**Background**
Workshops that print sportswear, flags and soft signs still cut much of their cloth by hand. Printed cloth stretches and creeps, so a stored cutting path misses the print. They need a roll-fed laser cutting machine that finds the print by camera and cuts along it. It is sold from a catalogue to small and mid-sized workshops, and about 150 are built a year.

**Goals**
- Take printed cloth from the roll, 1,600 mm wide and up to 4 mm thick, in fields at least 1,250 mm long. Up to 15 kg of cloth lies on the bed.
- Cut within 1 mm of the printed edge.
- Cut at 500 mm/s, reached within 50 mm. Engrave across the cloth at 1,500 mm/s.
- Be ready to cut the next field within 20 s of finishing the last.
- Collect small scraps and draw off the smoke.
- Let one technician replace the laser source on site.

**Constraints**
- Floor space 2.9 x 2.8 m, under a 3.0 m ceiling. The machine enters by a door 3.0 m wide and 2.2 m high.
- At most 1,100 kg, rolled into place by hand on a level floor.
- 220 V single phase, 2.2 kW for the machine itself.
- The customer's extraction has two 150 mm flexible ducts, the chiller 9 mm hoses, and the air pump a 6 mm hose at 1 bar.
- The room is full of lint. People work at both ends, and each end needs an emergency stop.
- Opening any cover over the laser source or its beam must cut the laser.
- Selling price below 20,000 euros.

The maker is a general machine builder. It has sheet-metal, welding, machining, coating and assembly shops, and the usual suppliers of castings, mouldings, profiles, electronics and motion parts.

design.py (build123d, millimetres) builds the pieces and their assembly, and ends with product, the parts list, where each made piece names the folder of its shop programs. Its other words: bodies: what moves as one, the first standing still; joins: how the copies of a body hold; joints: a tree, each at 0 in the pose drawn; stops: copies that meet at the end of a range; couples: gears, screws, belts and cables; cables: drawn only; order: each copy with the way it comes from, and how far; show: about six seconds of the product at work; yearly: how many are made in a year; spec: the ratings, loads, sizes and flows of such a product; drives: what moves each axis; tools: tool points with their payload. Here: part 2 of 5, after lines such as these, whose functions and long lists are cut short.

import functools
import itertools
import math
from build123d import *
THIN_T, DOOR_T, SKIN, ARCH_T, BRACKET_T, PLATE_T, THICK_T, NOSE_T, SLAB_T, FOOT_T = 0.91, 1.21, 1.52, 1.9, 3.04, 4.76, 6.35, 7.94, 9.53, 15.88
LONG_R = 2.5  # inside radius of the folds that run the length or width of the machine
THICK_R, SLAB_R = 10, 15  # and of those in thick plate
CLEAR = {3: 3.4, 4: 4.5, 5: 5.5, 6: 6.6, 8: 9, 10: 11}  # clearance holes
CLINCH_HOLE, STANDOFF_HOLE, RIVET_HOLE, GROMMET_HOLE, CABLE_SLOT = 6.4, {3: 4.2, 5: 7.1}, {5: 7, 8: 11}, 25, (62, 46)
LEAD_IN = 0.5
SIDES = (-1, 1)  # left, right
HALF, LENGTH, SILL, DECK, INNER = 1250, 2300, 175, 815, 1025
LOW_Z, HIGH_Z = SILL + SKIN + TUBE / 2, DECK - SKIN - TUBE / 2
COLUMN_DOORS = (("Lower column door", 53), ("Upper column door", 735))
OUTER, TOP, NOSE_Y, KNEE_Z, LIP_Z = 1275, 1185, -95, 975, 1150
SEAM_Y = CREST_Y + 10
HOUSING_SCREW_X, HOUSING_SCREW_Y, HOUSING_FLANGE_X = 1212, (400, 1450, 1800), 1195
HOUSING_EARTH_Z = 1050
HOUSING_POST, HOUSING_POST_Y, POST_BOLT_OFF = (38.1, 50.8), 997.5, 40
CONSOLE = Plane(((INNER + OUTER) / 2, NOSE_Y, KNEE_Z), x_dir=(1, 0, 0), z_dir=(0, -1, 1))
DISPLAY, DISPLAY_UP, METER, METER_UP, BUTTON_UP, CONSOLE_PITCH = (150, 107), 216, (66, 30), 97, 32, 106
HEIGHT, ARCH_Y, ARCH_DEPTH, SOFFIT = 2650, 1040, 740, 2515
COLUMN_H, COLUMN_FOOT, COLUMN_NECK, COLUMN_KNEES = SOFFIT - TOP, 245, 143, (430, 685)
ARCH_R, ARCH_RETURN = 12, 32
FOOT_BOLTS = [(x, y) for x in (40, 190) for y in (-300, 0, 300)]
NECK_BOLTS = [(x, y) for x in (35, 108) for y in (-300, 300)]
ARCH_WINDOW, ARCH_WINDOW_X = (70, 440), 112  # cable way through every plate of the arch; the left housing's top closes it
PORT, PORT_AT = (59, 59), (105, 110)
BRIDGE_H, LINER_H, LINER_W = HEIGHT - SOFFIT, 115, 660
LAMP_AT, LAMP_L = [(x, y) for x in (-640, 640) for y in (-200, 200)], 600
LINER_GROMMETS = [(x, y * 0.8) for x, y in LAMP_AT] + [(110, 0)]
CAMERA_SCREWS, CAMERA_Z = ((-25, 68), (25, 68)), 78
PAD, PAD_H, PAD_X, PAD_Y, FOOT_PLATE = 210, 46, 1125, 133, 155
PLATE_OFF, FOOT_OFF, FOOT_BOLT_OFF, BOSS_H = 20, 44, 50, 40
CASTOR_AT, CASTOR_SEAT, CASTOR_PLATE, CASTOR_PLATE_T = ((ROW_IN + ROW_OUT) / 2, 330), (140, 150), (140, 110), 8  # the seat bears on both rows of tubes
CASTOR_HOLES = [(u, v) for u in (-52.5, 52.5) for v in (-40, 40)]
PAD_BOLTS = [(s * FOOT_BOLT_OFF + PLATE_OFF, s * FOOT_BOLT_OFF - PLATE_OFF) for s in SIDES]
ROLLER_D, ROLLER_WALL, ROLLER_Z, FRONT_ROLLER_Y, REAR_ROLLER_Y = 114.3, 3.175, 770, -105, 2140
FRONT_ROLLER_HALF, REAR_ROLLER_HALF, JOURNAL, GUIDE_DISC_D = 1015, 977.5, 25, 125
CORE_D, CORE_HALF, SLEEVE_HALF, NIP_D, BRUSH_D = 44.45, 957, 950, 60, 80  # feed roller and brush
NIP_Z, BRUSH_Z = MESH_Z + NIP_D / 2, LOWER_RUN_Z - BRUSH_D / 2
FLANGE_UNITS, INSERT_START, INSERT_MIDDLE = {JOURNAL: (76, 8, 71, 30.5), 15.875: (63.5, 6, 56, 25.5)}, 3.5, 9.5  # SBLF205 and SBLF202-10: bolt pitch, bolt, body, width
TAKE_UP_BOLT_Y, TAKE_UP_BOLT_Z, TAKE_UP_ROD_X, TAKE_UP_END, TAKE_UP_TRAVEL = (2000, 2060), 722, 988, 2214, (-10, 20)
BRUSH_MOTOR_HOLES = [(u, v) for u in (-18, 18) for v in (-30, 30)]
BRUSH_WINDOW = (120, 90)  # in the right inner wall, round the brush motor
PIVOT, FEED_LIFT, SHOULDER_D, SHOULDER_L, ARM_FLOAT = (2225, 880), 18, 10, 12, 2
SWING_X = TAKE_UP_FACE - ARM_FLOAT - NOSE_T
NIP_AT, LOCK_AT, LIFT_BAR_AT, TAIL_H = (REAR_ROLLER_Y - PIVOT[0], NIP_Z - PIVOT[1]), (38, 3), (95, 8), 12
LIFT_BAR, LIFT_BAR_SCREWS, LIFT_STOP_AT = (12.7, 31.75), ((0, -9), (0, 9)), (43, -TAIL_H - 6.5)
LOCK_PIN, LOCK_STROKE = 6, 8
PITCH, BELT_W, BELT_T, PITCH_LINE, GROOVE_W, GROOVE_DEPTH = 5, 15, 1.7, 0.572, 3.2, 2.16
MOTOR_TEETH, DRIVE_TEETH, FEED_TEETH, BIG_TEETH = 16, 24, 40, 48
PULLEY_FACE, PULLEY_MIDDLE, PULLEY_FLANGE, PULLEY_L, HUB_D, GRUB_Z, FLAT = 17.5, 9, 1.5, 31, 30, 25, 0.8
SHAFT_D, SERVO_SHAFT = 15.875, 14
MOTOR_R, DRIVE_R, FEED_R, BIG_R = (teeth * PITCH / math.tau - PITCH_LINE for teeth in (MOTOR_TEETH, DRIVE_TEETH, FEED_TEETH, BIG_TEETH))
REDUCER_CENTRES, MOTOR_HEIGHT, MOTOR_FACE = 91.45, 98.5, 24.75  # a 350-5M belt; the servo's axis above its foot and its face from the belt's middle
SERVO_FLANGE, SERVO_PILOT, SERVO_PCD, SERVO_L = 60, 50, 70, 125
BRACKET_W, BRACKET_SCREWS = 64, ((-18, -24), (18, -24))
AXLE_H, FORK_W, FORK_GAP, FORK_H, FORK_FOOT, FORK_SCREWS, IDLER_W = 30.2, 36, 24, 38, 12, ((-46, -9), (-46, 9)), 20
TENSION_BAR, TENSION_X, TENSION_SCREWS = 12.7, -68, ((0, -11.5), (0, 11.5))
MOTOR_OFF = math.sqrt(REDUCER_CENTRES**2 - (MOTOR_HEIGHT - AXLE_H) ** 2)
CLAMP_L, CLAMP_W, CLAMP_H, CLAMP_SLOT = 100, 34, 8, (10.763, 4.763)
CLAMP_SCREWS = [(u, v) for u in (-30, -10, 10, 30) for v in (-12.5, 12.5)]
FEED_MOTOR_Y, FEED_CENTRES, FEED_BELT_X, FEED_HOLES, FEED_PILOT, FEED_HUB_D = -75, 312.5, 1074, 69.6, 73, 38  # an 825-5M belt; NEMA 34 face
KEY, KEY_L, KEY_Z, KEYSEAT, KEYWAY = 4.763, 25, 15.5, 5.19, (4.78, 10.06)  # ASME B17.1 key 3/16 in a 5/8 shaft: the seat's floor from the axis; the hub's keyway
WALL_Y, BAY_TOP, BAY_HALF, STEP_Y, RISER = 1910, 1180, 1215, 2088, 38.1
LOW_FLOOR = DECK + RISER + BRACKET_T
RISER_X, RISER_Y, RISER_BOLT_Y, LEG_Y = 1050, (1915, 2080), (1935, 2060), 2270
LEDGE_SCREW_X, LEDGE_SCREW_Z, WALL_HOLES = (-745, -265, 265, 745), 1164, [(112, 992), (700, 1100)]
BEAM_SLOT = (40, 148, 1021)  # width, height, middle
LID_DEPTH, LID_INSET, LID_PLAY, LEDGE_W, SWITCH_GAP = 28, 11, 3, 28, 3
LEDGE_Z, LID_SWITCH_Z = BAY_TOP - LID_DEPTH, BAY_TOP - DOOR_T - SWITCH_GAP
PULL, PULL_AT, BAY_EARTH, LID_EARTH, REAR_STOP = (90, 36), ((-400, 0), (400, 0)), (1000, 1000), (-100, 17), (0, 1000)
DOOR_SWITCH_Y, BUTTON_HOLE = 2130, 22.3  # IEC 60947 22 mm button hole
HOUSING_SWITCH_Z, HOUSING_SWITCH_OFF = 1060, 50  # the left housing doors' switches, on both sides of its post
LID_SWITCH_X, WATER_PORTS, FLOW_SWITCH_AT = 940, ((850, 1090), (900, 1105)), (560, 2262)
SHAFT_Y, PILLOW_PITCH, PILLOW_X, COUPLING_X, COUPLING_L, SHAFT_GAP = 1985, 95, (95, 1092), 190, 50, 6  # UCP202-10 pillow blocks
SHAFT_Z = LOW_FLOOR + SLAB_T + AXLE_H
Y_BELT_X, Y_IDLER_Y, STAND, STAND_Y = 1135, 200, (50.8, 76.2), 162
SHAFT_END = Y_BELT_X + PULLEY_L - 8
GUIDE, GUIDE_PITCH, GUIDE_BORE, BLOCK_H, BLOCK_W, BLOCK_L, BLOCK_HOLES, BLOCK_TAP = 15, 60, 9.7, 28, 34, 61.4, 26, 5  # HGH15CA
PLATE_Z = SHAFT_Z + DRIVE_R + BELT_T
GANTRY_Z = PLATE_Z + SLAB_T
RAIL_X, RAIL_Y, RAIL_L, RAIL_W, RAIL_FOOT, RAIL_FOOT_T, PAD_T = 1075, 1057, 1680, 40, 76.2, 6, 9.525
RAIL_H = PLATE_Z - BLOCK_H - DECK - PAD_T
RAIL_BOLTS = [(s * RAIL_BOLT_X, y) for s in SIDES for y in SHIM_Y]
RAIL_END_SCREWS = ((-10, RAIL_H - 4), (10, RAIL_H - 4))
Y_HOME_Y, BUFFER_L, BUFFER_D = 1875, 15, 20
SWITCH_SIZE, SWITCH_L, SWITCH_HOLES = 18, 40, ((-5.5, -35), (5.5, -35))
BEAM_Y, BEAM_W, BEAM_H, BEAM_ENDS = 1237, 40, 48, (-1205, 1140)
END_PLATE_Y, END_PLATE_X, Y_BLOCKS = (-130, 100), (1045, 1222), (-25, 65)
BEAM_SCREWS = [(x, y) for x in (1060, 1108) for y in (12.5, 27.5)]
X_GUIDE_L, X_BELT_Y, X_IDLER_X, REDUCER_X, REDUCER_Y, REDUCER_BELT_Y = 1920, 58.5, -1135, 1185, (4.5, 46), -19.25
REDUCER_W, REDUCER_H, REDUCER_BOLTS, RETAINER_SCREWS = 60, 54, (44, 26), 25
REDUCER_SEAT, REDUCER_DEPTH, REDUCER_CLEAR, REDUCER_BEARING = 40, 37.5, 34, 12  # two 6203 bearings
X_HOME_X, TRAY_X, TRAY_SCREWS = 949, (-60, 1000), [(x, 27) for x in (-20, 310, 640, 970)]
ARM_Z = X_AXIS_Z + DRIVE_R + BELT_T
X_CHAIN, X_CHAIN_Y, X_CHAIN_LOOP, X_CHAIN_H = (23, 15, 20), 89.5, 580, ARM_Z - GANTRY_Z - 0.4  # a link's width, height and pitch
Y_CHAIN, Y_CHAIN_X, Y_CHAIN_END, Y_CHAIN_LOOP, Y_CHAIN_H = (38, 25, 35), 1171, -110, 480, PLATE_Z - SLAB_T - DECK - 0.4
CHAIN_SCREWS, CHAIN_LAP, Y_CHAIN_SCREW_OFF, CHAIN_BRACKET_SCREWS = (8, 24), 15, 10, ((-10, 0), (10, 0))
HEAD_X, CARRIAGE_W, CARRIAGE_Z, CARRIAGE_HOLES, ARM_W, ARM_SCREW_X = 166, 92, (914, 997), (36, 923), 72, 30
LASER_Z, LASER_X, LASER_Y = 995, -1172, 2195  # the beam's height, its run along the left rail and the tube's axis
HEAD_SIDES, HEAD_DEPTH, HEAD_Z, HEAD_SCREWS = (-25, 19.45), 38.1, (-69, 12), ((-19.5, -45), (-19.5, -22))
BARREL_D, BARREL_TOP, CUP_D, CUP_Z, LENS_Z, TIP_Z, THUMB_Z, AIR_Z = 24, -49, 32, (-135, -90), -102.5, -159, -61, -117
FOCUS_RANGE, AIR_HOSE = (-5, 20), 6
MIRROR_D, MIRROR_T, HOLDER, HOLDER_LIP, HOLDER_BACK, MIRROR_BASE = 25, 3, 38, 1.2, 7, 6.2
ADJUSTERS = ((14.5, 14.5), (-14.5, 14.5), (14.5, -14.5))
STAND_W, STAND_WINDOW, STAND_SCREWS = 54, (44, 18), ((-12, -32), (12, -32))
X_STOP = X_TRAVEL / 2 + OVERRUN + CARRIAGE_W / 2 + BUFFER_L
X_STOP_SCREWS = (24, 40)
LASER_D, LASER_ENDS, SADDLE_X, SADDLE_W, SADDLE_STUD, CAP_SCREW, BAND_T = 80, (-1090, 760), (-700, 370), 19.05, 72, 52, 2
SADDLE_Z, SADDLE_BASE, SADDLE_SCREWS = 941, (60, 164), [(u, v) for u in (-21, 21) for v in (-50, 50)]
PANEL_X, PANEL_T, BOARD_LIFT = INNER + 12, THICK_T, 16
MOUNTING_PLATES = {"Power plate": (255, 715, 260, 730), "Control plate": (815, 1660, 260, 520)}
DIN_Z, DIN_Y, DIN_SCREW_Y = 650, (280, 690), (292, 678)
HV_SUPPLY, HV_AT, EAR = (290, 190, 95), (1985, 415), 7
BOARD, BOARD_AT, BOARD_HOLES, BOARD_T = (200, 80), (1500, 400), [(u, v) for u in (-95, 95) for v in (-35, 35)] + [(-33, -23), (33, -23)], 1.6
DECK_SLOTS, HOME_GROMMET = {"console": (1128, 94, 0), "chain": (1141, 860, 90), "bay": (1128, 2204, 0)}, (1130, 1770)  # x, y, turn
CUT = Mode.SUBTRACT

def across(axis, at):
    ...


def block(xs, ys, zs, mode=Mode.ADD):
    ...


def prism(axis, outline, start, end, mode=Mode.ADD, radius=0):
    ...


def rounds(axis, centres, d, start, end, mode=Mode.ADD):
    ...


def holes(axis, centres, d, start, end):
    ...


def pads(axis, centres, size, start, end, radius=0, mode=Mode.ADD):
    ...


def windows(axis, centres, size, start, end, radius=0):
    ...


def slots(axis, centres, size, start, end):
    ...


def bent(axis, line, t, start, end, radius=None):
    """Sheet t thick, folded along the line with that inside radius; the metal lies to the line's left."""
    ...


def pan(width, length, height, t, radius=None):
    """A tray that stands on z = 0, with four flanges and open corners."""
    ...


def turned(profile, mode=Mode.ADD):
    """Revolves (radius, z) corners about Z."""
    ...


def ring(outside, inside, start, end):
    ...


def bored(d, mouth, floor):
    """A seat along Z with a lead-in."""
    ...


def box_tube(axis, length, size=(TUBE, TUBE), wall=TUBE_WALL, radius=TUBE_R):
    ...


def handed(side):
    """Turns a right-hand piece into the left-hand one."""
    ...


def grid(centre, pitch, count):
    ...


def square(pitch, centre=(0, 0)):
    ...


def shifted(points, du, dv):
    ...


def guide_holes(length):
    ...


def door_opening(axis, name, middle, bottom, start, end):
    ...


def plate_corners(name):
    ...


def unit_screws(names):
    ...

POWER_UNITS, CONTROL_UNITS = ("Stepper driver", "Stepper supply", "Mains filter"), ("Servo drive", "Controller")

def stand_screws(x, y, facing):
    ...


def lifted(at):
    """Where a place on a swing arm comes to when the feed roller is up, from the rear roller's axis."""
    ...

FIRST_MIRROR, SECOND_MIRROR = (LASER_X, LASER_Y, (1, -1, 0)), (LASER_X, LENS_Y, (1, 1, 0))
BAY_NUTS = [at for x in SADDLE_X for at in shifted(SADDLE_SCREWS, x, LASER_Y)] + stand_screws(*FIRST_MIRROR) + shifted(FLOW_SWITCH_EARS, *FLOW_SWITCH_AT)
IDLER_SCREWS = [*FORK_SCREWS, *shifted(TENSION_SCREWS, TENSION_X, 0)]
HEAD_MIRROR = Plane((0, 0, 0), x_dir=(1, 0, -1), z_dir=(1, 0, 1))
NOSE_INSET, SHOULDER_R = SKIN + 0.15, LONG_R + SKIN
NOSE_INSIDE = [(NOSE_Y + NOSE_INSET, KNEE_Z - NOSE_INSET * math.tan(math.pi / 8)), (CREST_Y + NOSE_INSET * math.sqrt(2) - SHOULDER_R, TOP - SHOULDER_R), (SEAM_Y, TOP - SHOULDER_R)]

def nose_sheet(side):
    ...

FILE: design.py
def make_console():
    with BuildPart() as p:
        nose_sheet(1)
        with BuildSketch(CONSOLE):
            with Locations((0, DISPLAY_UP)):
                Rectangle(*DISPLAY)
            with Locations(*grid((0, METER_UP), (CONSOLE_PITCH, 0), (2, 1))):
                Rectangle(*METER)
            with Locations(*grid((0, BUTTON_UP), (CONSOLE_PITCH, 0), (2, 1))):
                Circle(BUTTON_HOLE / 2)
        extrude(amount=-SKIN, mode=CUT)
    return p.part


def make_cheek():
    with BuildPart() as p:
        prism("X", [(SEAM_Y, LIP_Z), (150, LIP_Z), (50, 1000), (50, DECK), (NOSE_INSIDE[0][0], DECK), *NOSE_INSIDE], 0, SKIN)
    return p.part


def make_housing_end():
    with BuildPart() as p:
        pads("Y", [(0, 0)], (OUTER - INNER, TOP - DECK), -SKIN, 0, SHOULDER_R)
        holes("Y", [(0, HOUSING_EARTH_Z - (TOP + DECK) / 2)], 6, -SKIN, 0)
    return p.part


def make_housing_post():
    with BuildPart() as p:
        box_tube("Z", TOP - DECK - 2 * SKIN - PLATE_T - SLAB_T, HOUSING_POST)
    return p.part


def make_post_foot():
    """Takes the arch's weight from the post to the frame; its origin lies between its bolts."""
    with BuildPart() as p:
        block((HOUSING_FLANGE_X - HOUSING_SCREW_X, OUTER - SHOULDER_R - HOUSING_SCREW_X), (-POST_BOLT_OFF - 15, POST_BOLT_OFF + 15), (0, SLAB_T))
        holes("Z", [(0, s * POST_BOLT_OFF) for s in SIDES], CLEAR[8], 0, SLAB_T)
    return p.part


def make_switch_shelf():
    """Welded round the left housing's post; carries the switches of the doors on both sides."""
    tip, half = HOUSING_POST[0] + SHOULDER_R - SWITCH_GAP, HOUSING_POST[1] / 2 + 0.1
    with BuildPart() as p:
        block((-15, 21), (-62, 62), (-BRACKET_T, 0))
        block((-0.1, 30), (-half, half), (-BRACKET_T, 0), CUT)
        holes("Z", [(tip + v, s * HOUSING_SWITCH_OFF + u) for s in SIDES for u, v in SWITCH_HOLES], CLEAR[3], -BRACKET_T, 0)
    return p.part


def arch_plate(width, bolts, window_x, inset=ARCH_T + 0.1):
    with BuildPart() as p:
        pads("Z", [(width / 2, 0)], (width - 2 * inset, ARCH_DEPTH - 2 * inset), 0, PLATE_T, ARCH_R - ARCH_T)
        windows("Z", [(window_x, 0)], ARCH_WINDOW, 0, PLATE_T, 15)
        holes("Z", bolts, CLEAR[8], 0, PLATE_T)
    return p.part


def make_arch_seat():
    return arch_plate(OUTER - INNER, FOOT_BOLTS, ARCH_WINDOW_X, SHOULDER_R + 0.1)


# ---------------------------------------------------------------- arch; a column's origin is the middle of its inner bottom edge

COLUMN_LINE = [(COLUMN_FOOT, 0), (COLUMN_FOOT, COLUMN_KNEES[0]), (COLUMN_NECK, COLUMN_KNEES[1]), (COLUMN_NECK, COLUMN_H)]
KNEE_ANGLE = math.atan2(COLUMN_FOOT - COLUMN_NECK, COLUMN_KNEES[1] - COLUMN_KNEES[0])


def column_return(length):
    """The rounded flange that a column's front wall turns round its outer edge; it runs along z."""
    with BuildPart() as p:
        bent("Z", [(-ARCH_R - 1, 0), (0, 0), (0, ARCH_RETURN)], ARCH_T, 0, length, ARCH_R - ARCH_T)
    return p.part


def column(port):
    half, back = ARCH_DEPTH / 2, ARCH_R * math.tan(KNEE_ANGLE / 2)
    low, high = COLUMN_KNEES[0] - back, COLUMN_KNEES[1] - back
    slope, relief = (high - low) / math.cos(KNEE_ANGLE), 8  # a relief lets the flanges lie side by side in the blank
    returns = [(Pos(COLUMN_FOOT, -half, 0), low - 1), (Pos(COLUMN_NECK, -half, high + relief), COLUMN_H - high - relief),
               (Pos(COLUMN_FOOT - ARCH_R, -half, low) * Rot(0, -math.degrees(KNEE_ANGLE), 0) * Pos(ARCH_R, 0, 1), slope - relief - 1)]
    flanges = [place * column_return(length) for place, length in returns]
    with BuildPart() as p:
        bent("Z", [(0, 0), (0, -half), (20, -half)], ARCH_T, 0, COLUMN_H)
        prism("Y", [(20, 0), (COLUMN_FOOT - ARCH_R, 0), (COLUMN_FOOT - ARCH_R, low), (COLUMN_NECK - ARCH_R, high), (COLUMN_NECK - ARCH_R, COLUMN_H), (20, COLUMN_H)], -half, ARCH_T - half)
        add(flanges)
        mirror(about=Plane.XZ)
        if port:
            windows("Y", [PORT_AT], PORT, -half, ARCH_T - half)
    return p.part


def make_left_column():
    return column(port=False)


def make_right_column():
    return column(port=True)


def make_column_skin():
    half = ARCH_DEPTH / 2 - ARCH_RETURN
    with BuildPart() as p:
        bent("Y", COLUMN_LINE, SKIN, -half, half)
        for name, z in COLUMN_DOORS:
            door_opening("X", name, 0, z, 0, COLUMN_FOOT)
    return p.part


def make_column_base():
    return arch_plate(COLUMN_FOOT, FOOT_BOLTS, ARCH_WINDOW_X)


def make_neck_plate():
    return arch_plate(COLUMN_NECK, NECK_BOLTS, COLUMN_NECK / 2)


def make_bridge():
    half, reach = ARCH_DEPTH / 2, INNER + COLUMN_NECK
    with BuildPart() as p:
        bent("X", [(half, 0), (half, BRIDGE_H), (-half, BRIDGE_H), (-half, 0)], ARCH_T, ARCH_RETURN - reach, reach - ARCH_RETURN)
        pads("Z", [(0, 0)], (2 * reach, ARCH_DEPTH - 4 * ARCH_T), BRIDGE_H - ARCH_T, BRIDGE_H, ARCH_R - 2 * ARCH_T)
    return p.part


def make_bridge_end():
    half = ARCH_DEPTH / 2
    with BuildPart() as p:
        bent("Z", [(-ARCH_RETURN, -half), (0, -half), (0, half), (-ARCH_RETURN, half)], ARCH_T, 0, BRIDGE_H - ARCH_T, ARCH_R - ARCH_T)
    return p.part


def make_liner():
    """The black hood under the bridge that shades the camera."""
    half, edge = LINER_W / 2, ARCH_DEPTH / 2 - ARCH_T
    with BuildPart() as p:
        bent("X", [(-edge, 0), (-half, 0), (-half, LINER_H), (half, LINER_H), (half, 0), (edge, 0)], DOOR_T, -INNER, INNER, LONG_R)
        holes("Z", CAMERA_SCREWS, CLINCH_HOLE, LINER_H, LINER_H + DOOR_T)
        holes("Z", [at for lamp in LAMP_AT for at in grid(lamp, (LAMP_L + 2 * EAR, 0), (2, 1))], CLINCH_HOLE, LINER_H, LINER_H + DOOR_T)
        holes("Z", LINER_GROMMETS, GROMMET_HOLE, LINER_H, LINER_H + DOOR_T)
    return p.part


def make_rib():
    with BuildPart() as p:
        pads("X", [(0, LINER_H / 2)], (LINER_W - 0.2, LINER_H - 0.2), -SKIN / 2, SKIN / 2, LONG_R)
        holes("X", grid((0, LINER_H / 2), (95, 0), (3, 1)), 45, -SKIN, SKIN)
    return p.part


def make_camera_bracket():
    with BuildPart() as p:
        bent("X", [(85, LINER_H), (43, LINER_H), (43, CAMERA_Z - 22)], BRACKET_T, -40, 40)
        slots("Z", CAMERA_SCREWS, (CLEAR[5], 14), LINER_H - BRACKET_T, LINER_H)
        slots("Y", [(0, CAMERA_Z)], (6.8, 16), 43, 43 + BRACKET_T)  # for the 1/4-20 tripod screw
    return p.part


# ---------------------------------------------------------------- tube bay, drawn about the machine's origin

def make_bed_wall():
    reach, legs = OUTER - 3, INNER - 5
    width, height, middle = BEAM_SLOT
    with BuildPart() as p:
        block((-reach, reach), (0, ARCH_T), (DECK + 4, LIP_Z - 1))
        block((-INNER + 1, INNER - 1), (0, ARCH_T), (LIP_Z - 1, BAY_TOP))
        block((-legs, legs), (0, ARCH_T), (DECK, LOW_FLOOR - BRACKET_T), CUT)
        slots("Y", [(s * LASER_X, middle) for s in SIDES], (width, height), 0, ARCH_T)
        windows("Y", [(s * Y_BELT_X, SHAFT_Z) for s in SIDES], (BELT_W + 8, 2 * DRIVE_R + 12), 0, ARCH_T, 3)
        holes("Y", [(x, LEDGE_SCREW_Z) for x in LEDGE_SCREW_X] + WALL_HOLES, CLEAR[5], 0, ARCH_T)
    return p.part


def make_lid_ledge():
    with BuildPart() as p:
        bent("X", [(0, LID_DEPTH - 6), (0, -ARCH_T), (LEDGE_W, -ARCH_T), (LEDGE_W, -26)], ARCH_T, 2 - INNER, INNER - 2, LONG_R)
        holes("Y", [(x, LEDGE_SCREW_Z - LEDGE_Z) for x in LEDGE_SCREW_X], CLINCH_HOLE, 0, ARCH_T)
        holes("Y", shifted(SWITCH_HOLES, -LID_SWITCH_X, LID_SWITCH_Z - LEDGE_Z), CLEAR[3], LEDGE_W, LEDGE_W + ARCH_T)
    return p.part


def make_bay_floor():
    low, high = LOW_FLOOR - BRACKET_T, GANTRY_Z - BRACKET_T
    with BuildPart() as p:
        bent("X", [(WALL_Y + ARCH_T, low), (STEP_Y, low), (STEP_Y, high), (LENGTH - ARCH_T, high)], BRACKET_T, -BAY_HALF, BAY_HALF)
        for s in SIDES:  # an ear for each door's switch
            block((s * BAY_HALF, s * (OUTER - 13)), (DOOR_SWITCH_Y - 15, DOOR_SWITCH_Y + 15), (high, GANTRY_Z))
            holes("Z", [(s * (OUTER - SWITCH_GAP + v), DOOR_SWITCH_Y + u) for u, v in SWITCH_HOLES], CLEAR[3], high, GANTRY_Z)
        holes("Z", [(s * RISER_X, v) for s in SIDES for v in (*RISER_BOLT_Y, LEG_Y)], CLEAR[8], low, GANTRY_Z)
        windows("Z", [(3, SHAFT_Y)], (30, 60), low, LOW_FLOOR, 5)
        holes("Z", [(s * x, SHAFT_Y + k * PILLOW_PITCH / 2) for s in SIDES for x in PILLOW_X for k in SIDES], 14, low, LOW_FLOOR)  # room for the tap and the bolts' tips
        windows("Z", [DECK_SLOTS["bay"][:2]], CABLE_SLOT, high, GANTRY_Z, 10)
        holes("Z", BAY_NUTS, CLINCH_HOLE, high, GANTRY_Z)
    return p.part


def make_bay_back():
    with BuildPart() as p:
        block((1 - INNER, INNER - 1), (-ARCH_T, 0), (GANTRY_Z - 10, BAY_TOP))
        slots("Y", grid((0, 1100), (15, 0), (41, 1)), (5, 60), -ARCH_T, 0)  # cooling air for the Y servo
        holes("Y", WATER_PORTS, 14.5, -ARCH_T, 0)
        holes("Y", [(x, LEDGE_SCREW_Z) for x in LEDGE_SCREW_X], CLEAR[5], -ARCH_T, 0)
        holes("Y", [BAY_EARTH], 6, -ARCH_T, 0)
        holes("Y", [REAR_STOP], BUTTON_HOLE, -ARCH_T, 0)
    return p.part


def make_drive_pad():
    with BuildPart() as p:
        block((-PILLOW_X[0] - 25, PILLOW_X[0] + 25), (-70, 95), (0, SLAB_T))
        windows("Z", [(3, 0)], (34, 76), 0, SLAB_T, 5)
        holes("Z", grid((0, 0), (2 * PILLOW_X[0], PILLOW_PITCH), (2, 2)), 10, 0, SLAB_T)
        holes("Z", [(v - MOTOR_FACE, MOTOR_OFF - u) for u, v in BRACKET_SCREWS], 6, 0, SLAB_T)
    return p.part


def make_bearing_pad():
    with BuildPart() as p:
        pads("Z", [(0, 0)], (40, 130), 0, SLAB_T, 3)
        holes("Z", grid((0, 0), (0, PILLOW_PITCH), (1, 2)), 10, 0, SLAB_T)
    return p.part


def make_lid():
    """Drawn upside down. It lifts off by two pulls, on an earth lead long enough to lay it aside."""
    half = INNER - LID_PLAY
    with BuildPart() as p:
        pan(2 * half, LENGTH - WALL_Y - 2 * LID_INSET, LID_DEPTH, DOOR_T, LONG_R)
        windows("Z", PULL_AT, PULL, 0, DOOR_T)
        holes("X", [LID_EARTH], 4, -half, DOOR_T - half)
    return p.part


# ---------------------------------------------------------------- feet

def make_corner_pad():
    half, radius = PAD / 2, 8
    with BuildPart() as p:
        pan(PAD, PAD, PAD_H, PLATE_T, radius)
        for s in SIDES:  # ears close the corners
            block((-half, half), (s * half, s * (half - PLATE_T)), (radius + PLATE_T, PAD_H))
            block((s * half, s * (half - PLATE_T)), (PLATE_T + 0.5 - half, half - PLATE_T - 0.5), (radius + PLATE_T, PAD_H))
        holes("Z", PAD_BOLTS, CLEAR[10], 0, PLATE_T)
    return p.part


def make_foot_plate():
    with BuildPart() as p:
        pads("Z", [(0, 0)], (FOOT_PLATE, FOOT_PLATE), 0, FOOT_T, 10)
        holes("Z", [(s * FOOT_BOLT_OFF, s * FOOT_BOLT_OFF) for s in SIDES], CLEAR[10], 0, FOOT_T)
        holes("Z", [(FOOT_OFF, -FOOT_OFF)], 25.3, 0, FOOT_T)
    return p.part


def make_castor_seat():
    with BuildPart() as p:
        pads("Z", [(0, 0)], CASTOR_SEAT, 0, FOOT_T, 10)
        holes("Z", CASTOR_HOLES, 10, 0, FOOT_T)
    return p.part


BOSS_PROFILE = [(19, -BOSS_H), (25, -BOSS_H + 16), (25, 0), (12.5, 0), (12.5, 4.5), (12, 5)]


def make_foot_boss():
    with BuildPart() as p:
        turned([(8, -BOSS_H), *BOSS_PROFILE, (8, 5)])
    return p.part


# ---------------------------------------------------------------- rollers; a stub's origin is on its roller's end face

def roller_tube(d, half):
    with BuildPart() as p:
        ring(d, d - 2 * ROLLER_WALL, -half, half)
    return p.part


def make_front_roller():
    return roller_tube(ROLLER_D, FRONT_ROLLER_HALF - SLAB_T)


def make_rear_roller():
    return roller_tube(ROLLER_D, REAR_ROLLER_HALF - SLAB_T)


def make_roller_core():
    return roller_tube(CORE_D, CORE_HALF)


STUB_BAR, STUB_BACK, PLUG_BAR, FIT = 28.575, -40, 38.1, 0.02
DRIVE_STUB = [(STUB_BAR / 2, STUB_BACK), (STUB_BAR / 2, 8), ((JOURNAL - FIT) / 2, 8), ((JOURNAL - FIT) / 2, 49.5), (JOURNAL / 2 - 0.5, 50), (SHAFT_D / 2, 50), (SHAFT_D / 2, 81.5), (SHAFT_D / 2 - 0.5, 82)]
# The shoulders of the stubs between the take-up plates stand 3 or more off their bearings, whose rings are locked in place
IDLE_STUB = [(STUB_BAR / 2, STUB_BACK), (STUB_BAR / 2, 4.5), ((JOURNAL - FIT) / 2, 4.5), ((JOURNAL - FIT) / 2, 34), (JOURNAL / 2 - 0.5, 34.5)]
CORE_STUB = [(19, -25), (19, 3), (11, 3), (11, 20), (SHAFT_D / 2, 20), (SHAFT_D / 2, 53.5), (SHAFT_D / 2 - 0.5, 54)]
DRIVE_STUB_KEY, BRUSH_SLOT = FEED_BELT_X - PULLEY_MIDDLE + KEY_Z - FRONT_ROLLER_HALF, (5.05, 42)


def solid_turned(profile):
    turned([(0, profile[0][1]), *profile, (0, profile[-1][1])])


def flat(d, span):
    """The flat that a set screw bears on, facing +x."""
    block((d / 2 - FLAT, d), (-d, d), span, CUT)


def keyseat(middle):
    """Faces +x."""
    slots("X", [(0, middle)], (KEY, KEY_L), KEYSEAT, SHAFT_D)


def make_drive_stub():
    with BuildPart() as p:
        solid_turned(DRIVE_STUB)
        keyseat(DRIVE_STUB_KEY)
    return p.part


def make_idle_stub():
    with BuildPart() as p:
        solid_turned(IDLE_STUB)
    return p.part


def make_core_stub():
    with BuildPart() as p:
        solid_turned(CORE_STUB)
    return p.part


def make_brush_stub():
    width, floor = BRUSH_SLOT
    with BuildPart() as p:
        solid_turned(CORE_STUB)
        block((-width / 2, width / 2), (-SHAFT_D, SHAFT_D), (floor, CORE_STUB[-1][1]), CUT)  # takes the motor's tongue
    return p.part


def make_roller_disc():
    with BuildPart() as p:
        ring(ROLLER_D, STUB_BAR + 0.3, -SLAB_T, 0)
    return p.part


def make_guide_disc():
    """Closes the rear roller; its rim keeps the mesh from walking off."""
    with BuildPart() as p:
        ring(GUIDE_DISC_D, STUB_BAR + 0.3, -SLAB_T, 0)
    return p.part


def take_up(side):
    """Carries the rear roller, the brush and the feed roller's pivot; its origin is on the rear roller's axis, against the inner wall."""
    end, rod_z, bolt_z = TAKE_UP_END - REAR_ROLLER_Y, HIGH_Z - ROLLER_Z, TAKE_UP_BOLT_Z - ROLLER_Z
    brush, front, edge = BRUSH_Z - ROLLER_Z, TAKE_UP_BOLT_Y[0] - REAR_ROLLER_Y - 18, end - SLAB_R - SLAB_T
    reach, rise = (BRUSH_WINDOW[0] + TAKE_UP_TRAVEL[1] - TAKE_UP_TRAVEL[0]) / 2 + 1, BRUSH_WINDOW[1] / 2 + 2  # covers the brush motor's window over the whole travel
    y, z = PIVOT[0] - REAR_ROLLER_Y, PIVOT[1] - ROLLER_Z
    ear = [(edge, z - 60), (edge + 15, z - 45), (y + 51, z - 45), (y + 51, z + 15), (y - 30, z + 15)]
    with BuildPart() as p:
        prism("X", [(front, bolt_z - 18), (-reach, bolt_z - 18), (-reach, brush - rise), (reach, brush - rise), (reach, brush + rise), (edge, brush + rise), *ear, (-46, 24), (front, bolt_z + 18)], -SLAB_T, 0)
        bent("Z", [(0, edge - 5), (0, end), (TAKE_UP_ROD_X - INNER - 15, end)], SLAB_T, rod_z - 25, rod_z + 25, SLAB_R)
        holes("Y", [(TAKE_UP_ROD_X - INNER, rod_z)], CLEAR[10], end - SLAB_T, end)
        holes("X", [(bolt - REAR_ROLLER_Y, bolt_z) for bolt in TAKE_UP_BOLT_Y] + [(y, z), lifted(LIFT_STOP_AT)], 8, -SLAB_T, 0)
        for bore, level in ((JOURNAL, 0), (SHAFT_D, brush)):
            pitch, bolt = FLANGE_UNITS[bore][:2]
            holes("X", grid((0, level), (pitch, 0), (2, 1)), bolt, -SLAB_T, 0)
        if side > 0:
            holes("X", [(0, brush)], 20, -SLAB_T, 0)
            holes("X", shifted(BRUSH_MOTOR_HOLES, 0, brush), CLEAR[5], -SLAB_T, 0)
            holes("X", [lifted(LOCK_AT)], LOCK_PIN + 0.5, -SLAB_T, 0)
        handed(side)
    return p.part


def make_left_take_up():
    return take_up(-1)


def make_right_take_up():
    return take_up(1)


PIVOT_BORE, LOCK_THREAD, LOCK_PITCH = 10.2, 12, 1.5


def make_swing_arm():
    """The feed roller lies on the cloth by its own weight, and rises when the bar on the arms' tails is pressed down."""
    (y, z), (bar_y, bar_z), (pitch, bolt) = NIP_AT, LIFT_BAR_AT, FLANGE_UNITS[SHAFT_D][:2]
    nose, tail, top = y - pitch / 2 - 8, bar_y + 11, bar_z + 20
    outline = [(nose, z - 9), (y - 12, z - 22), (y + 12, z - 22), (-10, -TAIL_H - 4), (15, -TAIL_H), (tail, -TAIL_H), (tail, top), (y + 12, z + 24), (y - 12, z + 22), (nose, z + 9)]
    with BuildPart() as p:
        prism("X", outline, -NOSE_T / 2, NOSE_T / 2, radius=5)
        for centres, d in (([NIP_AT], 20), (grid(NIP_AT, (pitch, 0), (2, 1)), bolt), ([(0, 0)], PIVOT_BORE), ([LOCK_AT], LOCK_THREAD), (shifted(LIFT_BAR_SCREWS, *LIFT_BAR_AT), CLEAR[5])):
            holes("X", centres, d, -NOSE_T / 2, NOSE_T / 2)
    return p.part


def make_lift_bar():
    with BuildPart() as p:
        pads("X", [(0, 0)], LIFT_BAR, -SWING_X, SWING_X)
        holes("X", LIFT_BAR_SCREWS, 5, -SWING_X, 16 - SWING_X)
        holes("X", LIFT_BAR_SCREWS, 5, SWING_X - 16, SWING_X)
    return p.part


# ---------------------------------------------------------------- belt drives

BORE, MOTOR_BORE = SHAFT_D + 0.025, SERVO_SHAFT + 0.02  # reamed


def pulley_profile(radius, hub_d=HUB_D):
    rim = radius + 3.5
    return [(radius - 0.3, 0), (radius, 0.3), (radius, PULLEY_FACE), (rim, PULLEY_FACE), (rim, PULLEY_FACE + PULLEY_FLANGE), (hub_d / 2, PULLEY_FACE + PULLEY_FLANGE), (hub_d / 2, PULLEY_L - 0.5), (hub_d / 2 - 0.5, PULLEY_L)]


def bore_profile(bore, start, end):
    """From the end back to the start, with a lead-in at both."""
    return [(bore / 2 + LEAD_IN, end), (bore / 2, end - LEAD_IN), (bore / 2, start + LEAD_IN), (bore / 2 + LEAD_IN, start)]


def pulley(teeth, radius, bore, hub_d=HUB_D, keyed=False):
    with BuildPart() as p:
        turned(pulley_profile(radius, hub_d) + bore_profile(bore, 0, PULLEY_L))
        with BuildSketch():
            with PolarLocations(radius - GROOVE_DEPTH + GROOVE_W / 2 + 1, teeth):
                SlotCenterToCenter(2, GROOVE_W)
        extrude(amount=PULLEY_FACE, mode=CUT)
        holes("X", [(0, GRUB_Z)], 5, 0, hub_d)
        if keyed:
            block((0, KEYWAY[1]), (-KEYWAY[0] / 2, KEYWAY[0] / 2), (0, PULLEY_L), CUT)
    return p.part


def make_motor_pulley():
    return pulley(MOTOR_TEETH, MOTOR_R, MOTOR_BORE)


def make_drive_pulley():
    return pulley(DRIVE_TEETH, DRIVE_R, BORE)


def make_feed_pulley():
    return pulley(FEED_TEETH, FEED_R, BORE, FEED_HUB_D, keyed=True)


def make_big_pulley():
    return pulley(BIG_TEETH, BIG_R, BORE)


IDLER_PROFILE = [(DRIVE_R + 3, -IDLER_W / 2), (DRIVE_R + 3, 1.5 - IDLER_W / 2), (DRIVE_R, 1.5 - IDLER_W / 2), (DRIVE_R, IDLER_W / 2 - 1.5), (DRIVE_R + 3, IDLER_W / 2 - 1.5), (DRIVE_R + 3, IDLER_W / 2)]
IDLER_BORE = [(11.5, IDLER_W / 2), (11.02, IDLER_W / 2 - 0.5), (11.02, -7), (9.5, -7), (9.5, -IDLER_W / 2)]  # seat of two 608 bearings, with room for retaining compound


def make_idler():
    with BuildPart() as p:
        turned(IDLER_PROFILE + IDLER_BORE)
    return p.part


IDLER_SPACER, REDUCER_SPACER = (11.112, 8.1, FORK_GAP / 2 - 7), (20.637, 17.066, REDUCER_Y[1] - REDUCER_DEPTH - (REDUCER_BELT_Y + PULLEY_L - PULLEY_MIDDLE))


def make_idler_spacer():
    with BuildPart() as p:
        ring(*IDLER_SPACER[:2], 0, IDLER_SPACER[2])
    return p.part


FORK_X, FORK_BACK, FORK_THROAT, FORK_R, FORK_SLOT, FORK_EYE, FORK_TAP = (-56, 12), -33, -26, 7.5, 13, 7.98, 19


def make_idler_fork():
    """Slides on its slots to tension the belt; the axle lies along y, AXLE_H above the origin."""
    with BuildPart() as p:
        block(FORK_X, (-FORK_W / 2, FORK_W / 2), (0, FORK_H))
        block((FORK_X[0], FORK_BACK), (-FORK_W, FORK_W), (FORK_FOOT, FORK_H), CUT)
        windows("Z", [(FORK_THROAT + 30, 0)], (60, FORK_GAP), 0, FORK_H, FORK_R)
        slots("Z", FORK_SCREWS, (FORK_SLOT, CLEAR[5]), 0, FORK_FOOT)
        holes("Y", [(0, AXLE_H)], FORK_EYE, -FORK_W, FORK_W)
        holes("X", [(0, FORK_FOOT / 2)], 5, FORK_X[0], FORK_X[0] + FORK_TAP)
    return p.part


def make_tension_block():
    """Its screw draws the fork back against the belt."""
    with BuildPart() as p:
        pads("Z", [(0, 0)], (TENSION_BAR, FORK_W), 0, TENSION_BAR)
        holes("Z", TENSION_SCREWS, CLEAR[5], 0, TENSION_BAR)
        holes("X", [(0, FORK_FOOT / 2)], CLEAR[5], -TENSION_BAR, TENSION_BAR)
    return p.part


CLAMP_GROOVES, CLAMP_CHANNEL, CLAMP_DEPTH = grid((0, 0), (PITCH, 0), (CLAMP_L // PITCH, 1)), BELT_W + 0.6, BELT_T - 0.1


def make_belt_clamp():
    """Squeezes both ends of the belt, with ten teeth of each in its grooves. It slides on its slots to set the crossbeam square."""
    with BuildPart() as p:
        pads("Z", [(0, 0)], (CLAMP_L, CLAMP_W), -CLAMP_H, 0)
        windows("Z", [(0, 0)], (CLAMP_L, CLAMP_CHANNEL), -CLAMP_DEPTH, 0)
        slots("Z", CLAMP_GROOVES, (GROOVE_W, BELT_W + GROOVE_W), -BELT_T - GROOVE_DEPTH, 0)
        slots("Z", CLAMP_SCREWS, CLAMP_SLOT, -CLAMP_H, 0)
    return p.part


def make_motor_bracket():
    with BuildPart() as p:
        bent("X", [(-40, 0), (PLATE_T, 0), (PLATE_T, MOTOR_HEIGHT + BRACKET_W / 2 + 2)], PLATE_T, -BRACKET_W / 2, BRACKET_W / 2, 5)
        holes("Y", [(0, MOTOR_HEIGHT)], SERVO_PILOT + 0.3, 0, PLATE_T)  # 60 mm servo flange
        holes("Y", square(SERVO_PCD / math.sqrt(2), (0, MOTOR_HEIGHT)), 5, 0, PLATE_T)
        slots("Z", BRACKET_SCREWS, (14, CLEAR[6]), 0, PLATE_T)
    return p.part


COUPLING_D, COUPLING_GRUB = 31.75, 13
CENTRE_HALF = COUPLING_X - SHAFT_GAP / 2  # with a coupling slid back, a new reducer belt passes the gap between the shafts
CENTRE_FLATS = ((10, 22), (CENTRE_HALF - 18, CENTRE_HALF), (-CENTRE_HALF, 18 - CENTRE_HALF))
LONG_SHAFT_L = SHAFT_END - CENTRE_HALF - SHAFT_GAP
LONG_FLATS = ((0, 18), (LONG_SHAFT_L - 14, LONG_SHAFT_L))


def make_centre_shaft():
    with BuildPart() as p:
        rounds("Z", [(0, 0)], SHAFT_D, -CENTRE_HALF, CENTRE_HALF)
        for span in CENTRE_FLATS:
            flat(SHAFT_D, span)
    return p.part


def make_long_shaft():
    with BuildPart() as p:
        rounds("Z", [(0, 0)], SHAFT_D, 0, LONG_SHAFT_L)
        for span in LONG_FLATS:
            flat(SHAFT_D, span)
    return p.part


COUPLING_PROFILE = [(15, -COUPLING_L / 2), (15.5, 0.5 - COUPLING_L / 2), (15.5, COUPLING_L / 2 - 0.5), (15, COUPLING_L / 2)]


def make_coupling():
    with BuildPart() as p:
        turned(COUPLING_PROFILE + bore_profile(BORE, -COUPLING_L / 2, COUPLING_L / 2))
        holes("X", [(0, s * COUPLING_GRUB) for s in SIDES], 5, 0, COUPLING_D)
    return p.part


REDUCER_SHAFT = [(SHAFT_D / 2 - 0.5, -28), (SHAFT_D / 2, -27.5), (SHAFT_D / 2, 3), (8.5, 4), (8.5, REDUCER_Y[1]), (10.5, REDUCER_Y[1]), (10.5, X_BELT_Y - PULLEY_MIDDLE),
                 (SHAFT_D / 2, X_BELT_Y - PULLEY_MIDDLE), (SHAFT_D / 2, 79.5), (SHAFT_D / 2 - 0.5, 80)]

REDUCER_FLATS = ((-9, 2), (68, 80))


def make_reducer_shaft():
    with BuildPart() as p:
        solid_turned(REDUCER_SHAFT)
        for span in REDUCER_FLATS:
            flat(SHAFT_D, span)
    return p.part


def make_reducer_spacer():
    with BuildPart() as p:
        ring(*REDUCER_SPACER[:2], 0, REDUCER_SPACER[2])
    return p.part


REDUCER_T, BEARING_SPACER = REDUCER_Y[1] - REDUCER_Y[0], (REDUCER_SEAT - 0.2, REDUCER_CLEAR, REDUCER_DEPTH - 2 * REDUCER_BEARING)


def make_bearing_spacer():
    """Keeps the two outer rings apart."""
    with BuildPart() as p:
        ring(*BEARING_SPACER[:2], 0, BEARING_SPACER[2])
    return p.part


def make_reducer_block():
    """Origin: the mouth of the bearings' seat; -y is down in the machine."""
    with BuildPart() as p:
        block((-REDUCER_W / 2, REDUCER_W / 2), (-AXLE_H, REDUCER_H - AXLE_H), (-REDUCER_T, 0))
        bored(REDUCER_SEAT, 0, -REDUCER_DEPTH)
        holes("Z", [(0, 0)], REDUCER_CLEAR, -REDUCER_T, 0)
        holes("Z", [(s * RETAINER_SCREWS, 0) for s in SIDES], 4, -11, 0)
        holes("Y", grid((0, -REDUCER_T / 2), REDUCER_BOLTS, (2, 2)), 5, -AXLE_H, 13 - AXLE_H)
    return p.part


def make_retainer():
    with BuildPart() as p:
        pads("Z", [(0, 0)], (REDUCER_W, 46), 0, ARCH_T, 8)
        holes("Z", [(0, 0)], REDUCER_CLEAR, 0, ARCH_T)
        holes("Z", [(s * RETAINER_SCREWS, 0) for s in SIDES], CLEAR[4], 0, ARCH_T)
    return p.part


# ---------------------------------------------------------------- rails and crossbeam

RAIL_SECTION = [(-RAIL_FOOT / 2, 0), (RAIL_FOOT / 2, 0), (RAIL_FOOT / 2, RAIL_FOOT_T), (RAIL_W / 2, RAIL_FOOT_T), (RAIL_W / 2, RAIL_H), (-RAIL_W / 2, RAIL_H), (-RAIL_W / 2, RAIL_FOOT_T), (-RAIL_FOOT / 2, RAIL_FOOT_T)]
RAIL_VOID = [(4 - RAIL_W / 2, RAIL_FOOT_T), (RAIL_W / 2 - 4, RAIL_FOOT_T), (RAIL_W / 2 - 4, RAIL_H - 8), (4 - RAIL_W / 2, RAIL_H - 8)]
BEAM_SECTION = [(0, 0), (BEAM_W, 0), (BEAM_W, BEAM_H), (0, BEAM_H)]
BEAM_VOID = [(6, 6), (BEAM_W - 4, 6), (BEAM_W - 4, BEAM_H - 4), (6, BEAM_H - 4)]
SECTION_R, VOID_R = 1, 2


def make_rail_body():
    switch_z = PLATE_Z - SWITCH_GAP - DECK - PAD_T
    with BuildPart() as p:
        prism("Y", RAIL_SECTION, -RAIL_L / 2, RAIL_L / 2, radius=SECTION_R)
        prism("Y", RAIL_VOID, -RAIL_L / 2, RAIL_L / 2, CUT, VOID_R)
        holes("Z", [(0, y) for y in guide_holes(RAIL_L)], 4, RAIL_H - 10, RAIL_H)
        holes("Z", RAIL_BOLTS, CLEAR[6], 0, RAIL_FOOT_T)
        holes("Y", RAIL_END_SCREWS, 4, -RAIL_L / 2, 14 - RAIL_L / 2)
        holes("Y", RAIL_END_SCREWS, 4, RAIL_L / 2 - 14, RAIL_L / 2)
        holes("X", shifted(SWITCH_HOLES, Y_HOME_Y - RAIL_Y, switch_z), 3, 0, RAIL_W / 2)
    return p.part


BUFFER_Z = RAIL_H + BLOCK_H + SLAB_T / 2


def make_rail_end():
    with BuildPart() as p:
        pads("Y", [(0, BUFFER_Z / 2 + 8)], (RAIL_W, BUFFER_Z + 8), 0, NOSE_T, 3)
        holes("Y", RAIL_END_SCREWS, CLEAR[4], 0, NOSE_T)
        holes("Y", [(0, BUFFER_Z)], 6, 0, NOSE_T)
    return p.part


def make_crossbeam():
    with BuildPart() as p:
        prism("X", BEAM_SECTION, *BEAM_ENDS, radius=SECTION_R)
        prism("X", BEAM_VOID, *BEAM_ENDS, CUT, VOID_R)
        holes("Y", [(x, BEAM_H / 2) for x in guide_holes(X_GUIDE_L) + [s * (X_STOP + u) for s in SIDES for u in X_STOP_SCREWS]], 4, 0, 10)
        holes("Z", [(s * x, y) for s in SIDES for x, y in BEAM_SCREWS], 5, 0, 10)
        holes("Z", TRAY_SCREWS, 4, 0, 10)
        holes("Z", [(X_HOME_X + u, -25 - v) for u, v in SWITCH_HOLES], 3, 0, 10)
    return p.part


X_IDLER_SCREWS = shifted(IDLER_SCREWS, X_IDLER_X, X_BELT_Y)
X_BRACKET_SCREWS = shifted(BRACKET_SCREWS, REDUCER_X - MOTOR_OFF, REDUCER_BELT_Y - MOTOR_FACE)
REDUCER_FEET = grid((REDUCER_X, sum(REDUCER_Y) / 2), REDUCER_BOLTS, (2, 2))


def end_plate(side):
    """Drawn about the middle of the beam's front bottom edge."""
    (x0, x1), (y0, y1) = END_PLATE_X, END_PLATE_Y
    with BuildPart() as p:
        prism("Z", [(side * x, y) for x, y in ((x0, y0), (x1 - 25, y0), (x1, y0 + 25), (x1, y1 - 15), (x1 - 15, y1), (x0, y1))], -SLAB_T, 0, radius=4)
        holes("Z", [at for y in Y_BLOCKS for at in square(BLOCK_HOLES, (side * RAIL_X, y))], CLEAR[4], -SLAB_T, 0)
        holes("Z", [(side * x, y) for x, y in BEAM_SCREWS], CLEAR[5], -SLAB_T, 0)
        holes("Z", [(side * Y_BELT_X + v, BEAM_W / 2 + u) for u, v in CLAMP_SCREWS], 4, -SLAB_T, 0)
        if side < 0:
            holes("Z", X_IDLER_SCREWS + stand_screws(*SECOND_MIRROR), 5, -SLAB_T, 0)
        else:
            windows("Z", [(REDUCER_X - 1, REDUCER_BELT_Y + 0.5)], (60, 23), -SLAB_T, 0, 3)
            holes("Z", X_BRACKET_SCREWS, 6, -SLAB_T, 0)
            holes("Z", REDUCER_FEET + shifted(CHAIN_BRACKET_SCREWS, Y_CHAIN_X, Y_CHAIN_END), CLEAR[5], -SLAB_T, 0)
    return p.part


def make_left_end_plate():
    return end_plate(-1)


def make_right_end_plate():
    return end_plate(1)


def make_chain_bracket():
    with BuildPart() as p:
        pads("Z", [(0, 0)], (36, 30), -SLAB_T, 0, 3)
        holes("Z", [*CHAIN_BRACKET_SCREWS, *[(0, u - CHAIN_LAP) for u in CHAIN_SCREWS]], 5, -SLAB_T, 0)
    return p.part


def make_chain_tray():
    back = X_CHAIN_Y + X_CHAIN[0] / 2 + 4
    with BuildPart() as p:
        bent("X", [(17, -SKIN), (back, -SKIN), (back, 14)], SKIN, *TRAY_X)
        holes("Z", TRAY_SCREWS, CLEAR[4], -SKIN, 0)
        holes("Z", [(u, X_CHAIN_Y) for u in CHAIN_SCREWS], CLINCH_HOLE, -SKIN, 0)
    return p.part


X_BUFFER_Y = -BLOCK_H - THICK_T / 2


def make_beam_stop():
    with BuildPart() as p:
        bent("Z", [(X_STOP_SCREWS[1] + 8, 0), (0, 0), (0, -44)], THICK_T, -20, 20, THICK_R)
        holes("Y", [(x, 0) for x in X_STOP_SCREWS], CLEAR[4], -THICK_T, 0)
        holes("X", [(X_BUFFER_Y, 0)], 6, 0, THICK_T)
    return p.part


# ---------------------------------------------------------------- head; its origin is where the beam meets the third mirror

GUIDE_Z, COUNTERSINK = GANTRY_Z + BEAM_H / 2 - LASER_Z, 9
ARM_SCREWS = [(s * ARM_SCREW_X, ARM_Z + SLAB_T / 2 - LASER_Z) for s in SIDES]


def make_carriage():
    front, (low, high) = HEAD_DEPTH / 2, CARRIAGE_Z
    with BuildPart() as p:
        pads("Y", [(0, (low + high) / 2 - LASER_Z)], (CARRIAGE_W, high - low), front, front + THICK_T, 3)
        holes("Y", HEAD_SCREWS, 4, front, front + THICK_T)
        holes("Y", ARM_SCREWS, CLEAR[4], front, front + THICK_T)
        holes("Y", [(s * CARRIAGE_HOLES[0], CARRIAGE_HOLES[1] - LASER_Z) for s in SIDES], CLEAR[6], front, front + THICK_T)
        with Locations(across("Y", front)):
            with Locations(*square(BLOCK_HOLES, (0, GUIDE_Z))):
                CounterSinkHole(CLEAR[4] / 2, COUNTERSINK / 2, THICK_T + 1, 90)
    return p.part


def make_belt_arm():
    """Reaches over the beam to the belt and the chain; y counts from the beam's face."""
    back = X_CHAIN_Y + X_CHAIN[0] / 2
    with BuildPart() as p:
        pads("Z", [(0, (back - BLOCK_H) / 2)], (ARM_W, back + BLOCK_H), 0, SLAB_T, 1.5)
        holes("Z", shifted(CLAMP_SCREWS, 0, X_BELT_Y), 4, 0, SLAB_T)
        holes("Z", [(u - CHAIN_LAP, X_CHAIN_Y) for u in CHAIN_SCREWS], 5, 0, SLAB_T)
        holes("Y", [(x, SLAB_T / 2) for x, _ in ARM_SCREWS], 4, -BLOCK_H, 12 - BLOCK_H)
    return p.part


HEAD_SLANT, HEAD_BORE, BARREL_SEAT, HEAD_COUNTERBORE, ADJUSTER_DEPTH = -MIRROR_BASE * math.sqrt(2), 16, -28, 8, 9


def make_head_block():
    (left, right), (low, high), half = HEAD_SIDES, HEAD_Z, HEAD_DEPTH / 2
    with BuildPart() as p:
        prism("Y", [(left, low), (right, low), (right, HEAD_SLANT - right), (HEAD_SLANT - high, high), (left, high)], -half, half)
        bored(BARREL_D, low, BARREL_SEAT)
        holes("Z", [(0, 0)], HEAD_BORE, low, high)
        holes("X", [(0, 0)], HEAD_BORE, left, right)
        holes("X", [(0, THUMB_Z)], 4, 0, right)
        holes("Y", HEAD_SCREWS, CLEAR[4], -half, half)
        holes("Y", HEAD_SCREWS, HEAD_COUNTERBORE, -half, 4 - half)
        with BuildSketch(HEAD_MIRROR.offset(-MIRROR_BASE)):
            with Locations(*ADJUSTERS):
                Circle(1.5)
        extrude(amount=-ADJUSTER_DEPTH, mode=CUT)
    return p.part


BARREL_FLAT_X, BARREL_FLAT = 11, (THUMB_Z - 2 - FOCUS_RANGE[1], THUMB_Z + 2 - FOCUS_RANGE[0])
BARREL_R, BARREL_BORE = BARREL_D / 2 - 0.025, 16
BARREL_PROFILE = [(10, LENS_Z + 3.2), (10, -97.5), (10.5, -97.5), (11, -97), (11, -92), (10.2, -92), (10.2, CUP_Z[1]), (BARREL_R, CUP_Z[1]), (BARREL_R, BARREL_TOP - 0.5), (BARREL_R - 0.5, BARREL_TOP)]


def make_barrel():
    """Slides for focus; the ends of the thumb screw's flat are its stops. M22 x 1 at the bottom."""
    with BuildPart() as p:
        turned([(BARREL_BORE / 2, LENS_Z + 3.2), *BARREL_PROFILE, (BARREL_BORE / 2, BARREL_TOP)])
        block((BARREL_FLAT_X, BARREL_D), (-BARREL_D, BARREL_D), BARREL_FLAT, CUT)
    return p.part


CUP_PROFILE = [(12, CUP_Z[0]), (CUP_D / 2 - 0.5, CUP_Z[0] + 6), (CUP_D / 2 - 0.5, CUP_Z[1] - 8), (12.5, CUP_Z[1])]
CUP_BORE = [(11, CUP_Z[1]), (11, -98.5), (10.5, -98.5), (10.5, -101), (10.1, -101), (10.1, LENS_Z), (7.5, LENS_Z), (7.5, CUP_Z[0] + 9), (8, CUP_Z[0] + 9), (8, CUP_Z[0])]


def make_lens_cup():
    """Seat of the 20 mm lens; M22 x 1 above, M16 x 1 below, M5 for the air."""
    with BuildPart() as p:
        turned(CUP_PROFILE + CUP_BORE)
        holes("Y", [(0, AIR_Z)], 5, 0, CUP_D)
    return p.part


NOZZLE_PROFILE = [(2.5, TIP_Z), (10.5, CUP_Z[0] - 3), (10.5, CUP_Z[0]), (7.2, CUP_Z[0]), (7.2, CUP_Z[0] + 2), (8, CUP_Z[0] + 2), (8, CUP_Z[0] + 6.5), (7.5, CUP_Z[0] + 7)]
NOZZLE_DRILLS = ((10, -142), (6.5, -151), (4, -157.3), (2, TIP_Z))  # diameter, and where its full size ends: steps round the beam's cone, down to a short orifice


def make_nozzle():
    cone = math.tan(math.radians(31))
    with BuildPart() as p:
        solid_turned(NOZZLE_PROFILE)
        for d, end in NOZZLE_DRILLS:
            turned([(0, CUP_Z[0] + 7), (d / 2, CUP_Z[0] + 7), (d / 2, end), (0, end - cone * d / 2)], CUT)
    return p.part


RING_THREAD, RING_PITCH, MIRROR_SEAT, APERTURE, SEAT_H, THREAD_Z = 27, 1, 25.2, 22, 0.9, 2.5


def make_mirror_holder():
    """Takes a 25 x 3 mirror against its lip; M27 x 1."""
    with BuildPart() as p:
        pads("Z", [(0, 0)], (HOLDER, HOLDER), -HOLDER_LIP, HOLDER_BACK, 3)
        for d, floor in ((APERTURE, -HOLDER_LIP), (MIRROR_SEAT, 0), (RING_THREAD - RING_PITCH, SEAT_H), (RING_THREAD, THREAD_Z)):
            holes("Z", [(0, 0)], d, floor, HOLDER_BACK)
        holes("Z", ADJUSTERS, CLEAR[3], -HOLDER_LIP, HOLDER_BACK)
    return p.part


RING_PROFILE, RING_BORE = [(13, MIRROR_T), (13.5, MIRROR_T + 0.5), (13.5, 6.5), (12.8, 6.5), (12.8, 8), (15, 8), (15, 10.5)], 20


def make_mirror_ring():
    with BuildPart() as p:
        turned([(RING_BORE / 2, MIRROR_T), *RING_PROFILE, (RING_BORE / 2, RING_PROFILE[-1][1])])
    return p.part


MIRROR_SPRING = {"wire": 0.6, "outer": 5, "active_coils": 4, "free_length": 7, "fitted_length": MIRROR_BASE - HOLDER_LIP}


def make_mirror_spring():
    with BuildPart() as p:
        ring(MIRROR_SPRING["outer"], MIRROR_SPRING["outer"] - 2 * MIRROR_SPRING["wire"], 0, MIRROR_SPRING["fitted_length"])
    return p.part


def make_mirror_stand():
    foot = GANTRY_Z - LASER_Z
    with BuildPart() as p:
        bent("X", [(HOLDER / 2 + 3, -MIRROR_BASE), (foot, -MIRROR_BASE), (foot, -44)], PLATE_T, -STAND_W / 2, STAND_W / 2, 5)
        slots("Z", [(0, 0)], STAND_WINDOW, -MIRROR_BASE - PLATE_T, -MIRROR_BASE)
        holes("Z", ADJUSTERS, 3, -MIRROR_BASE - PLATE_T, -MIRROR_BASE)
        slots("Y", STAND_SCREWS, (CLEAR[5], 9), foot, foot + PLATE_T)
    return p.part


SEAT_D, CAP_T = LASER_D + 2 * BAND_T, 8


def make_saddle_base():
    """Slides on its slots to aim the tube sideways."""
    with BuildPart() as p:
        pads("Z", [(0, 0)], SADDLE_BASE, 0, PLATE_T, 5)
        slots("Z", SADDLE_SCREWS, (CLEAR[5], 15), 0, PLATE_T)
        holes("Z", [(0, s * SADDLE_STUD) for s in SIDES], 6, 0, PLATE_T)
    return p.part


def make_saddle():
    """Stands between nuts on two studs, which set the tube's height."""
    foot, half = SADDLE_Z - LASER_Z, SADDLE_W / 2
    with BuildPart() as p:
        block((-half, half), (-CAP_SCREW - 7, CAP_SCREW + 7), (foot, 0))
        block((-half, half), (-SADDLE_STUD - 9, SADDLE_STUD + 9), (foot, foot + CAP_T))
        holes("X", [(0, 0)], SEAT_D, -half, half)
        holes("Z", [(0, s * CAP_SCREW) for s in SIDES], 4, -12, 0)
        holes("Z", [(0, s * SADDLE_STUD) for s in SIDES], CLEAR[6], foot, foot + CAP_T)
    return p.part


def make_saddle_cap():
    half = SADDLE_W / 2
    with BuildPart() as p:
        rounds("X", [(0, 0)], SEAT_D + 10, -half, half)
        block((-half, half), (-CAP_SCREW - 7, CAP_SCREW + 7), (0, CAP_T))
        block((-half, half), (-SEAT_D, SEAT_D), (-SEAT_D, 1), CUT)  # the slit that the screws close
        holes("X", [(0, 0)], SEAT_D, -half, half)
        holes("Z", [(0, s * CAP_SCREW) for s in SIDES], CLEAR[4], 0, CAP_T)
    return p.part


# ---------------------------------------------------------------- electrics

def mounting_plate(name, tapped):
    y0, y1, z0, z1 = MOUNTING_PLATES[name]
    pads("X", [((y0 + y1) / 2, (z0 + z1) / 2)], (y1 - y0, z1 - z0), 0, PANEL_T, 5)
    holes("X", plate_corners(name), CLEAR[5], 0, PANEL_T)
    holes("X", tapped, 4, 0, PANEL_T)


def make_power_plate():
    with BuildPart() as p:
        mounting_plate("Power plate", unit_screws(POWER_UNITS) + [(y, DIN_Z) for y in DIN_SCREW_Y])
    return p.part


def make_control_plate():
    with BuildPart() as p:
        mounting_plate("Control plate", unit_screws(CONTROL_UNITS))
        holes("X", shifted(BOARD_HOLES, *BOARD_AT), STANDOFF_HOLE[3], 0, PANEL_T)
    return p.part


def make_interlock_board():
    with BuildPart() as p:
        pads("Z", [(0, 0)], BOARD, 0, BOARD_T)
        holes("Z", BOARD_HOLES, 3.2, 0, BOARD_T)
    return p.part
